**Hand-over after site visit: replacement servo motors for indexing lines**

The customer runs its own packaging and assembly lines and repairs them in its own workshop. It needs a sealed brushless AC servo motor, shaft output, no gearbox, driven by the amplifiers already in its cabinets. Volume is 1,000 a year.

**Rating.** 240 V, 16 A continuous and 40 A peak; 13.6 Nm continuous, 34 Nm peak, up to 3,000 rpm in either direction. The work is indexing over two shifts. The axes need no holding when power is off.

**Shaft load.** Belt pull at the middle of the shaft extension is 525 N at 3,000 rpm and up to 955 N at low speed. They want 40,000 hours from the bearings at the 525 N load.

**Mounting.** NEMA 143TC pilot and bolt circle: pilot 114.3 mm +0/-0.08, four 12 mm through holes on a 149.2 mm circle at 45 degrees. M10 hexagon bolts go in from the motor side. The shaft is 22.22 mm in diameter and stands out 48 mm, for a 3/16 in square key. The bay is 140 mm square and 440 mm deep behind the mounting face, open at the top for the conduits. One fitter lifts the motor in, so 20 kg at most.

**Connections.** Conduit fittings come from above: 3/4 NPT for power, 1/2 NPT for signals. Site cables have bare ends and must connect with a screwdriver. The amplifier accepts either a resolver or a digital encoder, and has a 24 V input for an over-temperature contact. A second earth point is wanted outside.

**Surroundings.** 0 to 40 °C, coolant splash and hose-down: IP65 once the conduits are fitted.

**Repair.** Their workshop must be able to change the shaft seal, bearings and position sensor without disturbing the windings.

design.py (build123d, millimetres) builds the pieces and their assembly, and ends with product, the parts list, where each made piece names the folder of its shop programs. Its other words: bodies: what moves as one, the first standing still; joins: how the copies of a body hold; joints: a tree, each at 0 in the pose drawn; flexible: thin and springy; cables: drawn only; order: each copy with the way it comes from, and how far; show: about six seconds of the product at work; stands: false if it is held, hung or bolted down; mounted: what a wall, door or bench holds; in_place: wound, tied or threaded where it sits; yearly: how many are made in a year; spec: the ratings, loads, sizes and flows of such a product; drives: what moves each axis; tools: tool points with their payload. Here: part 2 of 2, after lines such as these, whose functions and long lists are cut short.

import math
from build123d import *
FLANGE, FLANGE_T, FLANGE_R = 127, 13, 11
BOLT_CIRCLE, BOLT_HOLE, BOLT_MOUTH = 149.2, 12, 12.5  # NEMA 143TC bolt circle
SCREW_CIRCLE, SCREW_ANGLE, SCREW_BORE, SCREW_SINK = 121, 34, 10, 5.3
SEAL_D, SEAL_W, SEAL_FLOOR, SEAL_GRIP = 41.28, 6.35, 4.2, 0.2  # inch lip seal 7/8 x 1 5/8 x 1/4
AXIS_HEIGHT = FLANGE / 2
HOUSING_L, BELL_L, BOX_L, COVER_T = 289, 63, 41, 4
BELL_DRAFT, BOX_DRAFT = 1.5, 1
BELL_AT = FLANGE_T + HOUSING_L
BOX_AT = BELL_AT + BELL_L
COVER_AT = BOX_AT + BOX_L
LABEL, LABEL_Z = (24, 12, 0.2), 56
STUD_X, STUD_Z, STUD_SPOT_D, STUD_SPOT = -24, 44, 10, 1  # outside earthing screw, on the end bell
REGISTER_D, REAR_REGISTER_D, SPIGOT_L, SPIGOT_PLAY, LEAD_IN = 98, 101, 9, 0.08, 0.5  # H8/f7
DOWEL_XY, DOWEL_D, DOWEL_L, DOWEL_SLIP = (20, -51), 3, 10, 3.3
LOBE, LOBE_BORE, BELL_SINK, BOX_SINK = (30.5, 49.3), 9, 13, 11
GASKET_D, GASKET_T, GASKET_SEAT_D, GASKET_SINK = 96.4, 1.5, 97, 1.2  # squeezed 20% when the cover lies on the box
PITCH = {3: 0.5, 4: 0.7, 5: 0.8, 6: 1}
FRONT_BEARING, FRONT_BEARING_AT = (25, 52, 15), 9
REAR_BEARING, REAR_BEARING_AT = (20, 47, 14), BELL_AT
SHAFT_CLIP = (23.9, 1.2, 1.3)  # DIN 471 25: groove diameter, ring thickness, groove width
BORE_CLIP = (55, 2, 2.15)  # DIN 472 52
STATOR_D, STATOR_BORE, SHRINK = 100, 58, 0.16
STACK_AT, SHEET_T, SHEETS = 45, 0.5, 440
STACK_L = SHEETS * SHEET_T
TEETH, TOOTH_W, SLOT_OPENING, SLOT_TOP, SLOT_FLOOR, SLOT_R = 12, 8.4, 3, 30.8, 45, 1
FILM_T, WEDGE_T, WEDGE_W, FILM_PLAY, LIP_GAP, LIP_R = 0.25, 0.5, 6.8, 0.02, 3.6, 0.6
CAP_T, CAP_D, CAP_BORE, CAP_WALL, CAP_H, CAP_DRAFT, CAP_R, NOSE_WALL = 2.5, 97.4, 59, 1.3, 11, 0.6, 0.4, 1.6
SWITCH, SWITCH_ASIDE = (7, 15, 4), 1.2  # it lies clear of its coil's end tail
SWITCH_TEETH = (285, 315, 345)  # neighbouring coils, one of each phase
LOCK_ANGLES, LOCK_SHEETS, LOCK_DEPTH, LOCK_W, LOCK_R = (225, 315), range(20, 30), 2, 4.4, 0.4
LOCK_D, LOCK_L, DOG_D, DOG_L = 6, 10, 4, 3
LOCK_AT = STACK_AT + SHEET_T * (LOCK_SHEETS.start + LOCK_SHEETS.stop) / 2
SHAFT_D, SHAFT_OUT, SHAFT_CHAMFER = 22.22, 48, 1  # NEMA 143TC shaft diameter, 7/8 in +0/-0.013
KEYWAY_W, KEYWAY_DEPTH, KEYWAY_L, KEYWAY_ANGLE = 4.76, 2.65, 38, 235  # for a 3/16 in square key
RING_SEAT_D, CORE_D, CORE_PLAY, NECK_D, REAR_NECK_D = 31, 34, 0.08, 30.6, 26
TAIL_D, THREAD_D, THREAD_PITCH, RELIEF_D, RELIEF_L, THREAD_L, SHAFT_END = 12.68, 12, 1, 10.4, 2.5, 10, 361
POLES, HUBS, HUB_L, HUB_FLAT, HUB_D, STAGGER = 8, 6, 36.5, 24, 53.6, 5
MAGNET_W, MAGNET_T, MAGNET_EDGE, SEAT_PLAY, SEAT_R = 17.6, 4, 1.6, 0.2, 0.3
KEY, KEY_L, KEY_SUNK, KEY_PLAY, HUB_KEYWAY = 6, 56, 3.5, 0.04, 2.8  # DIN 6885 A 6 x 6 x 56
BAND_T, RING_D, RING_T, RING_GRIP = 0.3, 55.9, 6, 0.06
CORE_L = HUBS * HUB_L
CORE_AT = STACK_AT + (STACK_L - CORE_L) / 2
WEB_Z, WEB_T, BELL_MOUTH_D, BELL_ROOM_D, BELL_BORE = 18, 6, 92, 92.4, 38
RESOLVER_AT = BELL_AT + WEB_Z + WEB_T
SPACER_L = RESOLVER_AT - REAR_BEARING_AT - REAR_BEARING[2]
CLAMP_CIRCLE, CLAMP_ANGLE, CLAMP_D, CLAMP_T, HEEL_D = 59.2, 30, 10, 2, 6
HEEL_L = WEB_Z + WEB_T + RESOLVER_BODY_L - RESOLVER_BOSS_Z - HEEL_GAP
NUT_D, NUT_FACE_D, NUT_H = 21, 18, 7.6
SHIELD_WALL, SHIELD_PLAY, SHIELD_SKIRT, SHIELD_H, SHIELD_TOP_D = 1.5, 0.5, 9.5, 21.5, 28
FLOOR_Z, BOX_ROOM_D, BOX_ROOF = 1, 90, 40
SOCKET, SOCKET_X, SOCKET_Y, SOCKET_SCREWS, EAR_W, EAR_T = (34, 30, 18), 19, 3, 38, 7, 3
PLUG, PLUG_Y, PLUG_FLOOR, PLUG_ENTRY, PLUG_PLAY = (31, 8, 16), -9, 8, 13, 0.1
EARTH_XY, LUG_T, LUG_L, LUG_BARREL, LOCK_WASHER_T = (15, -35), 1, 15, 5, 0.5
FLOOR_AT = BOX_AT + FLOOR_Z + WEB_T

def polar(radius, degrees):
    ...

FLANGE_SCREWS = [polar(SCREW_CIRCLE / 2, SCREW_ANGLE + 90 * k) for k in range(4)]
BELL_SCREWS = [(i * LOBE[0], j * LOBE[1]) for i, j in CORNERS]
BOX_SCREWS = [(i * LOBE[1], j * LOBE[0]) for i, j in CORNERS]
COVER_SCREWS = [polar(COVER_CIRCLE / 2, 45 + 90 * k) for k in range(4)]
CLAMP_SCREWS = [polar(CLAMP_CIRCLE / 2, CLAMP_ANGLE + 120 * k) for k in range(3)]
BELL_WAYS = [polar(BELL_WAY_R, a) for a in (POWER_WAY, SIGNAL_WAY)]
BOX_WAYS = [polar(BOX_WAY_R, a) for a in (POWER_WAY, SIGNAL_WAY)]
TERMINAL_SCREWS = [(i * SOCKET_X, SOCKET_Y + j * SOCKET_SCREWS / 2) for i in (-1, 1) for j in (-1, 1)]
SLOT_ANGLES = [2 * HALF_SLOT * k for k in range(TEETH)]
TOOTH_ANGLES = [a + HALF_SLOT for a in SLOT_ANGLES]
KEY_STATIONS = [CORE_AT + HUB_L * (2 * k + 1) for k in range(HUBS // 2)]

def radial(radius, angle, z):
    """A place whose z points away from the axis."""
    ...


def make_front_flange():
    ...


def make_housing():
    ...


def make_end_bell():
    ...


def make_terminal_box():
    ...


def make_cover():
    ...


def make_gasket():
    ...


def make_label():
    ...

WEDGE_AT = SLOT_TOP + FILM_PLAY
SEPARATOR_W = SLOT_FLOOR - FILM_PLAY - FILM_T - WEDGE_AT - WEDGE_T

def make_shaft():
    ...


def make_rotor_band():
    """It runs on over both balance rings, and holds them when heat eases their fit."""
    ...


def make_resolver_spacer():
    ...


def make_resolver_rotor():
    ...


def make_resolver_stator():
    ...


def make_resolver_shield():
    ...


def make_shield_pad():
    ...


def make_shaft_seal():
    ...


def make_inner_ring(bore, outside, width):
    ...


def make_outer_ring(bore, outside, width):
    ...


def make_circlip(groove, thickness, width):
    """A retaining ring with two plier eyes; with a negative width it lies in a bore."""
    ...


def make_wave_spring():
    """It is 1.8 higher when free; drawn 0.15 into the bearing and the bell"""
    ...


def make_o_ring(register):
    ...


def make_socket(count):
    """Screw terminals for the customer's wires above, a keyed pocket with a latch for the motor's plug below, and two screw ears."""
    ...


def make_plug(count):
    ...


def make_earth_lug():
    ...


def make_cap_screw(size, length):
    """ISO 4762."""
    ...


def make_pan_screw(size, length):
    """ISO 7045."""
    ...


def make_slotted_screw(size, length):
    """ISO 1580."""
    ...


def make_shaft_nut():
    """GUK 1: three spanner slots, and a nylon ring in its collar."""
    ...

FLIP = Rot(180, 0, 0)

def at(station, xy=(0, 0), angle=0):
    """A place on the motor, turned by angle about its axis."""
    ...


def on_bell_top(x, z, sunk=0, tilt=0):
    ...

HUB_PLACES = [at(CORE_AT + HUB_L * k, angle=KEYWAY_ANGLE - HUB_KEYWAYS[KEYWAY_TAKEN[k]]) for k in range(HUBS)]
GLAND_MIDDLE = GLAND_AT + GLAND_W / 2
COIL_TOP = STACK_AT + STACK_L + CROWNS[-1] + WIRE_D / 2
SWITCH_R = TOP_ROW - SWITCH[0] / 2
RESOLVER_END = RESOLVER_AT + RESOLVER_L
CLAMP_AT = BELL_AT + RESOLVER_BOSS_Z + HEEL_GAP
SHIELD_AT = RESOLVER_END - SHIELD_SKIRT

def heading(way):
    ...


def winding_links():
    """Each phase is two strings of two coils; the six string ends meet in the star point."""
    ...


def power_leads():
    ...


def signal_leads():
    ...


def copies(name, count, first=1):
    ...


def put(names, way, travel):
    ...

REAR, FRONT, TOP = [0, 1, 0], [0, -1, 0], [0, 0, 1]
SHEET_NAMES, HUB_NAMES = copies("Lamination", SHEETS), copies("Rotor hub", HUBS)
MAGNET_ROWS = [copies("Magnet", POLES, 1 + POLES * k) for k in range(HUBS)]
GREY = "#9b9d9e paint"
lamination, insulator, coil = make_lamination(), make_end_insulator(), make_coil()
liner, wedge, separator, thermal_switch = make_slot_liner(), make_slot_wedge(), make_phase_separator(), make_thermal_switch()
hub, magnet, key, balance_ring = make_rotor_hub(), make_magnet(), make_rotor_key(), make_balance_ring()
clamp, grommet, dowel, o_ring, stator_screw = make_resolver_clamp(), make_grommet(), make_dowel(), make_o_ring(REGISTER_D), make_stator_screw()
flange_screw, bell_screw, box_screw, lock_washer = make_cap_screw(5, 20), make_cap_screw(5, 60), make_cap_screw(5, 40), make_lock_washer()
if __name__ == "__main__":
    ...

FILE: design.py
    cover_screw, clamp_screw, socket_screw, earth_screw = make_cap_screw(4, 12), make_cap_screw(3, 10), make_pan_screw(3, 8), make_slotted_screw(4, 6)
    assembly = Compound(children=[
        at(0) * make_front_flange(),  # Front flange-1
        at(FLANGE_T) * make_housing(),  # Housing-1
        at(BELL_AT) * make_end_bell(),  # End bell-1
        at(BOX_AT) * make_terminal_box(),  # Terminal box-1
        at(COVER_AT - GASKET_SINK) * make_gasket(),  # Gasket-1
        at(COVER_AT) * make_cover(),  # Cover-1
        on_bell_top(0, LABEL_Z, tilt=BELL_DRAFT) * make_label(),  # Label-1
        *[at(STACK_AT + SHEET_T * k, angle=0 if k in LOCK_SHEETS else 180) * lamination for k in range(SHEETS)],  # Lamination
        at(STACK_AT) * FLIP * insulator,  # End insulator-1
        at(STACK_AT + STACK_L) * insulator,  # End insulator-2
        *[at(STACK_AT - CAP_T, angle=a) * liner for a in SLOT_ANGLES],  # Slot liner
        *[at(STACK_AT, angle=a) * coil for a in TOOTH_ANGLES],  # Coil
        *[at(STACK_AT + STACK_L / 2, (WEDGE_AT, 0), a) * Rot(90, 90, 0) * wedge for a in SLOT_ANGLES],  # Slot wedge
        *[at(STACK_AT + STACK_L / 2, (WEDGE_AT + WEDGE_T + SEPARATOR_W / 2, FILM_T / 2), a) * Rot(90, 0, 0) * separator for a in SLOT_ANGLES],  # Phase separator
        *[at(COIL_TOP, (SWITCH_R, SWITCH_ASIDE), a) * thermal_switch for a in SWITCH_TEETH],  # Thermal switch
        *[at(0) * radial(STATOR_D / 2 - LOCK_DEPTH + LOCK_L, a, LOCK_AT) * stator_screw for a in LOCK_ANGLES],  # Stator screw
        at(0, angle=KEYWAY_ANGLE) * make_shaft(),  # Shaft-1
        *[at(z, (CORE_D / 2 - KEY_SUNK, 0), KEYWAY_ANGLE) * key for z in KEY_STATIONS],  # Rotor key
        *[place * hub for place in HUB_PLACES],  # Rotor hub
        *[place * Rot(0, 0, 360 / POLES * k) * Pos(HUB_FLAT, 0, SEAT_PLAY / 2) * magnet for place in HUB_PLACES for k in range(POLES)],  # Magnet
        at(CORE_AT - RING_T) * make_rotor_band(),  # Rotor band-1
        *[at(z) * balance_ring for z in (CORE_AT - RING_T, CORE_AT + CORE_L)],  # Balance ring
        at(SEAL_FLOOR - SEAL_W) * make_shaft_seal(),  # Shaft seal-1
        at(FRONT_BEARING_AT) * make_inner_ring(*FRONT_BEARING),  # Front bearing inner-1
        at(FRONT_BEARING_AT) * make_outer_ring(*FRONT_BEARING),  # Front bearing outer-1
        at(FRONT_BEARING_AT - SHAFT_CLIP[1]) * make_circlip(*SHAFT_CLIP[:2], 3),  # Shaft circlip-1
        at(FRONT_BEARING_AT + FRONT_BEARING[2]) * make_circlip(*BORE_CLIP[:2], -4.7),  # Bore circlip-1
        at(REAR_BEARING_AT) * make_inner_ring(*REAR_BEARING),  # Rear bearing inner-1
        at(REAR_BEARING_AT) * make_outer_ring(*REAR_BEARING),  # Rear bearing outer-1
        at(REAR_BEARING_AT + REAR_BEARING[2]) * make_wave_spring(),  # Wave spring-1
        at(RESOLVER_AT - SPACER_L) * make_resolver_spacer(),  # Resolver spacer-1
        at(RESOLVER_AT) * make_resolver_rotor(),  # Resolver rotor-1
        at(RESOLVER_AT) * make_resolver_stator(),  # Resolver stator-1
        at(RESOLVER_END) * make_shaft_nut(),  # Shaft nut-1
        *[at(CLAMP_AT, xy) * clamp for xy in CLAMP_SCREWS],  # Resolver clamp
        *[at(CLAMP_AT + HEEL_L + CLAMP_T, xy) * clamp_screw for xy in CLAMP_SCREWS],  # Clamp screw
        at(SHIELD_AT) * make_resolver_shield(),  # Resolver shield-1
        at(SHIELD_AT + SHIELD_H) * make_shield_pad(),  # Shield pad-1
        *[at(z) * o_ring for z in (FLANGE_T + GLAND_MIDDLE, BOX_AT - GLAND_MIDDLE)],  # O-ring
        at(BELL_AT - GLAND_MIDDLE) * make_o_ring(REAR_REGISTER_D),  # Bell O-ring-1
        *[at(z - DOWEL_L / 2, DOWEL_XY) * dowel for z in (FLANGE_T, BELL_AT, BOX_AT)],  # Dowel
        *[at(SCREW_SINK, xy) * FLIP * flange_screw for xy in FLANGE_SCREWS],  # Flange screw
        *[at(BOX_AT - BELL_SINK, xy) * bell_screw for xy in BELL_SCREWS],  # Bell screw
        *[at(COVER_AT - BOX_SINK, xy) * box_screw for xy in BOX_SCREWS],  # Box screw
        *[at(COVER_AT + COVER_T, xy) * lock_washer for xy in COVER_SCREWS],  # Cover washer
        *[at(COVER_AT + COVER_T + LOCK_WASHER_T, xy) * cover_screw for xy in COVER_SCREWS],  # Cover screw
        *[at(z, xy) * grommet for z, ways in ((BELL_AT + WEB_Z, BELL_WAYS), (BOX_AT + FLOOR_Z, BOX_WAYS)) for xy in ways],  # Grommet
        at(FLOOR_AT, (-SOCKET_X, SOCKET_Y)) * make_socket(4),  # Power socket-1
        at(FLOOR_AT, (SOCKET_X, SOCKET_Y)) * make_socket(8),  # Feedback socket-1
        at(FLOOR_AT + PLUG_FLOOR, (-SOCKET_X, SOCKET_Y + PLUG_Y)) * make_plug(4),  # Power plug-1
        at(FLOOR_AT + PLUG_FLOOR, (SOCKET_X, SOCKET_Y + PLUG_Y)) * make_plug(8),  # Feedback plug-1
        *[at(FLOOR_AT + EAR_T, xy) * socket_screw for xy in TERMINAL_SCREWS],  # Socket screw
        at(FLOOR_AT, EARTH_XY) * Rot(0, 0, 180) * make_earth_lug(),  # Earth lug-1
        at(FLOOR_AT + LUG_T, EARTH_XY) * lock_washer,  # Lock washer-1
        at(FLOOR_AT + LUG_T + LOCK_WASHER_T, EARTH_XY) * earth_screw,  # Earth screw-1
        on_bell_top(STUD_X, STUD_Z, STUD_SPOT) * lock_washer,  # Lock washer-2
        on_bell_top(STUD_X, STUD_Z, STUD_SPOT - LOCK_WASHER_T) * earth_screw,  # Earth screw-2
    ])

product = {
    "name": "Brushless AC servo motor, 240 V, 16 A, 13.6 Nm",
    "yearly": 1000,
    "pieces": {
        "Front flange": {"folder": "front_flange", "material": "aluminium 6061-T6", "finish": "aluminium"},
        "Housing": {"folder": "housing", "material": "aluminium 6063-T6", "finish": GREY},
        "End bell": {"folder": "end_bell", "material": "aluminium A356", "finish": GREY},
        "Terminal box": {"folder": "terminal_box", "material": "aluminium A356", "finish": GREY},
        "Gasket": {"folder": "gasket", "material": "rubber NBR", "finish": "black rubber"},
        "Cover": {"folder": "cover", "material": "aluminium 5052-H32", "finish": GREY},
        "Label": {"folder": "label", "material": "PET", "finish": "white plastic"},
        "Lamination": {"folder": "lamination", "material": "electrical steel M400-50A", "finish": "steel"},
        "End insulator": {"folder": "end_insulator", "material": "PPS-GF40", "finish": "#e6dfc8 plastic"},
        # The slot insulation is class H, above the thermal switch's trip
        "Slot liner": {"folder": "slot_liner", "material": "aramid paper", "finish": "#efe9d5 plastic"},
        "Slot wedge": {"folder": "slot_wedge", "material": "aramid paper", "finish": "#efe9d5 plastic"},
        "Phase separator": {"folder": "phase_separator", "material": "aramid paper", "finish": "#efe9d5 plastic"},
        "Coil": {"folder": "coil", "material": "copper", "finish": "copper"},
        "Shaft": {"folder": "shaft", "material": "steel C45", "finish": "steel"},
        "Rotor hub": {"folder": "rotor_hub", "material": "sintered steel", "finish": "steel"},
        "Balance ring": {"folder": "balance_ring", "material": "aluminium 6061-T6", "finish": "aluminium"},
        "Resolver spacer": {"folder": "resolver_spacer", "material": "free-cutting steel 11SMnPb30", "finish": "blackened steel"},
        "Resolver clamp": {"folder": "resolver_clamp", "material": "free-cutting steel 11SMnPb30", "finish": "zinc steel"},
        "Resolver shield": {"folder": "resolver_shield", "material": "PA6", "finish": "black plastic"},
        "Shield pad": {"folder": "shield_pad", "material": "foam", "finish": "grey foam"},
        "Thermal switch": {"bought": "thermal cut-out switch 150 C, normally closed, 250 V 2.5 A, sleeved, a lead at each end", "finish": "white plastic", "grams": 2},
        "Rotor key": {"bought": "parallel key DIN 6885 A 6 x 6 x 56", "material": "steel C45", "finish": "steel"},
        "Magnet": {"bought": "NdFeB magnet N42UH, loaf 17.6 x 4 x 36.3", "finish": "nickel", "grams": 15.5},  # magnetised on the rotor, north and south in turn
        "Rotor band": {"bought": "glass-fibre banding tape 0.3 x 20, epoxy prepreg, class H", "finish": "#b9a65a plastic", "grams": 22},
        "Shaft seal": {"bought": "shaft lip seal 7/8 x 1 5/8 x 1/4 in, FKM", "material": "rubber FKM", "finish": "#3d2a20 rubber", "grams": 10},
        # The undrawn balls keep the floating rear outer ring on its inner ring, and are the shaft's only path to earth
        "Front bearing inner": {"bought": "BEARING 6205"},
        "Front bearing outer": {"bought": "BEARING 6205"},
        "Rear bearing inner": {"bought": "BEARING 6204"},
        "Rear bearing outer": {"bought": "BEARING 6204"},
        "Shaft circlip": {"bought": "circlip DIN 471 25 x 1.2", "material": "spring steel", "finish": "blackened steel", "flexible": True},
        "Bore circlip": {"bought": "circlip DIN 472 52 x 2", "material": "spring steel", "finish": "blackened steel", "flexible": True},
        "Wave spring": {"bought": "bearing preload wave spring 46.6 x 39.2 x 0.46, 4 waves, 3.8 high free, 129 N at 2", "material": "spring steel", "finish": "blackened steel", "flexible": True},
        "Resolver stator": {"bought": "frameless resolver size 21, one speed, 7 V 10 kHz", "finish": "steel", "grams": 190},
        "Resolver rotor": {"bought": "frameless resolver size 21, one speed, 7 V 10 kHz", "finish": "steel", "grams": 110},
        "Shaft nut": {"bought": "self-locking bearing nut GUK 1, M12 x 1", "material": "steel C45", "finish": "zinc steel",
                      "threads": [{"male": False, "d": THREAD_D, "pitch": THREAD_PITCH, "from": [0, 0, 0], "to": [0, 0, NUT_H]}]},
        "O-ring": {"bought": "ORING 95x2", "material": "rubber NBR"},
        "Bell O-ring": {"bought": "ORING 98x2", "material": "rubber NBR"},
        "Dowel": {"bought": "ISO2338 3x10"},
        # Flange, bell, box, clamp and socket screws are set with medium thread locker, the stator screws with sealing locker; no join is named for it
        "Stator screw": {"bought": "dog point set screw ISO 4028 M6 x 10", "material": "bolt steel 23MnB4", "finish": "blackened steel",
                         "threads": [{"male": True, "d": LOCK_D, "pitch": PITCH[LOCK_D], "from": [0, 0, 0], "to": [0, 0, DOG_L - LOCK_L]}]},
        "Flange screw": {"bought": "ISO4762 M5x20", "finish": "steel"},
        "Bell screw": {"bought": "ISO4762 M5x60"},
        "Box screw": {"bought": "ISO4762 M5x40"},
        "Cover screw": {"bought": "ISO4762 M4x12"},
        "Clamp screw": {"bought": "ISO4762 M3x10"},
        "Socket screw": {"bought": "ISO7045 M3x8"},
        "Earth screw": {"bought": "slotted pan head screw ISO 1580 M4 x 6, yellow zinc", "material": "bolt steel 23MnB4", "finish": "#cfc9a4 paint",
                        "threads": [{"male": True, "d": 4, "pitch": PITCH[4], "from": [0, 0, 0], "to": [0, 0, -6]}]},
        "Lock washer": {"bought": "DIN137 M4"},
        "Cover washer": {"bought": "DIN137 M4"},
        "Earth lug": {"bought": "ring terminal M4, 4 mm2, tinned", "material": "copper", "finish": "tin"},
        "Grommet": {"bought": "grommet 7.2 bore, 9.5 hole, 6 wall", "material": "rubber NBR", "finish": "black rubber"},
        "Power socket": {"bought": "keyed socket with screw terminals, 4 poles, 7.62 pitch, 600 V 41 A", "finish": "green plastic", "grams": 32},
        "Power plug": {"bought": "keyed latching crimp plug, 4 poles, 7.62 pitch, 600 V 41 A", "finish": "green plastic", "grams": 9},
        "Feedback socket": {"bought": "keyed socket with screw terminals, 8 poles, 3.81 pitch, 160 V 8 A", "finish": "grey plastic", "grams": 24},
        "Feedback plug": {"bought": "keyed latching crimp plug, 8 poles, 3.81 pitch, 160 V 8 A", "finish": "grey plastic", "grams": 6},
    },
    "bodies": {
        "frame": ["Housing-1"],
        "rotor": ["Shaft-1", *copies("Rotor key", 3), *HUB_NAMES, *copies("Magnet", HUBS * POLES), "Rotor band-1", *copies("Balance ring", 2),
                  "Front bearing inner-1", "Rear bearing inner-1", "Shaft circlip-1", "Resolver spacer-1", "Resolver rotor-1", "Shaft nut-1"],
    },
    "joins": [
        # The sheets come coated with bonding varnish and are baked into one stack
        *[[a, b, "glue"] for a, b in zip(SHEET_NAMES, SHEET_NAMES[1:])],
        # Every sheet is shrunk into the heated housing
        *[[sheet, "Housing-1", "press"] for sheet in SHEET_NAMES],
        ["End insulator-1", SHEET_NAMES[0], "glue"],
        ["End insulator-2", SHEET_NAMES[-1], "glue"],
        *[[film, "End insulator-1", "glue"] for film in copies("Slot liner", TEETH)],
        *[[a, b, "glue"] for film in ("Slot liner", "Slot wedge") for a, b in zip(copies("Phase separator", TEETH), copies(film, TEETH))],
        *[[winding, cap, "linked"] for winding in copies("Coil", TEETH) for cap in copies("End insulator", 2)],
        *[[name, f"Coil-{TOOTH_ANGLES.index(tooth) + 1}", "glue"] for name, tooth in zip(copies("Thermal switch", 3), SWITCH_TEETH)],
        # Rotor
        *[[name, "Shaft-1", "press"] for name in (*copies("Balance ring", 2), "Front bearing inner-1", "Rear bearing inner-1")],
        *[[name, "Shaft-1", "glue"] for name in (*copies("Rotor key", 3), *HUB_NAMES)],
        *[[name, carrier, "glue"] for carrier, row in zip(HUB_NAMES, MAGNET_ROWS) for name in row],
        *[["Rotor band-1", name, "glue"] for row in MAGNET_ROWS for name in row],
        *[["Rotor band-1", name, "glue"] for name in copies("Balance ring", 2)],
        ["Shaft circlip-1", "Shaft-1", "snap"],
        # Frame
        ["Bore circlip-1", "Front flange-1", "snap"],
        ["Shaft seal-1", "Front flange-1", "press"],
        # The dowels are m6 in reamed holes, and shut in between two blind holes; they are drawn at their nominal size
        ["Dowel-1", "Housing-1", "press"],
        ["Dowel-2", "Housing-1", "press"],
        ["Dowel-3", "End bell-1", "press"],
        ["Shield pad-1", "Resolver shield-1", "glue"],
        *[[name, wall, "snap"] for name, wall in zip(copies("Grommet", 4), ("End bell-1", "End bell-1", "Terminal box-1", "Terminal box-1"))],
        ["Power plug-1", "Power socket-1", "snap"],
        ["Feedback plug-1", "Feedback socket-1", "snap"],
        ["Label-1", "End bell-1", "glue"],
    ],
    "joints": [{"name": "shaft", "type": "hinge", "on": "frame", "moves": "rotor", "at": [0, FRONT_BEARING_AT + FRONT_BEARING[2] / 2, AXIS_HEIGHT], "axis": FRONT}],
    # 46 turns in series a phase, 2.75 mWb a pole when warm, winding factor 0.866: 14.9 Nm at 16 A and 37.2 Nm at 40 A; 190 V and 221 V at 3000 rpm
    "drives": [{"joint": "shaft", "by": [SHEET_NAMES[SHEETS // 2], MAGNET_ROWS[HUBS // 2][0]], "rated": 13.6, "peak": 34, "speed": 18000, "brake": False}],
    "tools": [{"on": "Shaft-1", "at": [0, -SHAFT_OUT / 2, AXIS_HEIGHT], "payload_kg": 53}],
    # Supply, all from the amplifier in its cabinet, which has the fuses and the current limit, and takes the stop button:
    #   power, 3 x 240 V PWM, 16 A, 40 A peak: 3/4 NPT port, power socket, plug poles 1 to 3, 12 AWG leads, winding in star
    #   earth: power plug pole 4, green lead, lug on its own screw in the terminal box; a second screw outside; joint faces and screw seats are bare
    #   resolver, 7 V 10 kHz, 50 mA: 1/2 NPT port, feedback socket, plug poles 1 and 2 excitation, 3 and 4 sine, 5 and 6 cosine
    #   three thermal switches in series, 24 V, 10 mA: feedback plug poles 7 and 8, to the amplifier's trip input
    # The leads are laced to the end turns; their crimped contacts pass the grommets one by one and latch in the plugs
    # Lacing, brazed joints and the twist of the resolver's pairs are left out
    "cables": [*power_leads(), *winding_links(), *signal_leads()],
    "order": [
        {"group": "stator", "steps": [
            *[put(sheet, REAR, 2) for sheet in SHEET_NAMES],
            put("End insulator-1", FRONT, 15),
            put("End insulator-2", REAR, 15),
            put(copies("Slot liner", TEETH), REAR, 240),
            *[{"put": [winding], "in_place": "wound"} for winding in copies("Coil", TEETH)],
            put(copies("Slot wedge", TEETH), FRONT, 240),
            put(copies("Phase separator", TEETH), FRONT, 240),
            put(copies("Thermal switch", 3), REAR, 10)]},
        {"group": "rotor", "steps": [
            {"put": ["Shaft-1"]},
            put(copies("Rotor key", 3), heading((*polar(1, KEYWAY_ANGLE), 0)), 10),
            put("Balance ring-1", FRONT, 100),
            *[step for carrier, row in zip(HUB_NAMES, MAGNET_ROWS) for step in (put(carrier, REAR, 320), put(row, REAR, 40))],
            put("Balance ring-2", REAR, 100),
            {"put": ["Rotor band-1"], "in_place": "wound"},
            put(["Rear bearing inner-1", "Rear bearing outer-1"], REAR, 65)]},
        {"group": "front end", "steps": [
            {"put": ["Front flange-1"]},
            put("O-ring-1", REAR, 20),
            put(["Front bearing inner-1", "Front bearing outer-1"], REAR, 25),
            put("Bore circlip-1", REAR, 10),
            put("@rotor", REAR, 85),
            put("Shaft circlip-1", FRONT, 65)]},
        {"group": "bell", "steps": [
            {"put": ["End bell-1"]},
            put("Bell O-ring-1", FRONT, 10),
            put(copies("Grommet", 2), REAR, 50),
            put("Dowel-3", REAR, 10),
            put("Wave spring-1", FRONT, 30)]},  # a dab of grease keeps it there until the bell is on
        {"group": "box", "steps": [
            {"put": ["Terminal box-1"]},
            put("O-ring-2", FRONT, 10),
            put(copies("Grommet", 2, 3), REAR, 45),
            put(["Power socket-1", "Feedback socket-1"], REAR, 40),
            put(copies("Socket screw", 4), REAR, 45)]},
        {"put": ["Housing-1"]},
        put("@stator", REAR, 275),
        *[put(name, heading((*polar(1, angle), 0)), 20) for name, angle in zip(copies("Stator screw", 2), LOCK_ANGLES)],
        put("Dowel-1", FRONT, 10),
        put("Dowel-2", REAR, 10),
        put("@front end", FRONT, 360),
        put(copies("Flange screw", 4), FRONT, 30),
        put("@bell", REAR, 75),
        put(copies("Bell screw", 4), REAR, 80),
        put("Shaft seal-1", FRONT, 60),
        put("Resolver spacer-1", REAR, 55),
        put(["Resolver rotor-1", "Resolver stator-1"], REAR, 45),
        put("Shaft nut-1", REAR, 20),
        put(copies("Resolver clamp", 3), REAR, 30),
        put(copies("Clamp screw", 3), REAR, 40),
        # The resolver is turned to its zero against the rotor, held by direct current in two phases, before the clamps are tightened
        put("Resolver shield-1", REAR, 25),
        put("Shield pad-1", REAR, 5),
        put("@box", REAR, 20),
        put(copies("Box screw", 4), REAR, 60),
        put("Earth lug-1", REAR, 40),
        put("Lock washer-1", REAR, 40),
        put("Earth screw-1", REAR, 45),
        put(["Power plug-1", "Feedback plug-1"], REAR, 40),
        put("Gasket-1", REAR, 10),
        put("Cover-1", REAR, 10),
        put(copies("Cover washer", 4), REAR, 5),
        put(copies("Cover screw", 4), REAR, 20),
        put("Lock washer-2", TOP, 5),
        put("Earth screw-2", TOP, 12),
        put("Label-1", TOP, 5),
    ],
    "show": [{"move": {"shaft": 180}, "seconds": 1}, {"move": {"shaft": 360}, "seconds": 1},
             {"move": {"shaft": 1440}, "seconds": 2, "steady": True}, {"move": {"shaft": 0}, "seconds": 2.5}],
    "stands": False,
    "mounted": ["Front flange-1"],
    "spec": {
        "grams": 17600,
        "size": [FLANGE, SHAFT_OUT + COVER_AT + COVER_T + LOCK_WASHER_T + 4, FLANGE],
        "volts": 240, "watts": 4300,  # rated torque at full speed, an upper bound
        "mates": [["Front flange-1", f"PCD {BOLT_CIRCLE}"], ["Terminal box-1", "3/4 NPT"], ["Terminal box-1", "1/2 NPT"]],
        "loads": [{"on": "Shaft-1", "newtons": 955, "way": [0, 0, -1], "at": [0, -SHAFT_OUT / 2, AXIS_HEIGHT]}, {"joint": "shaft", "newton_metres": 34}],
    },
}
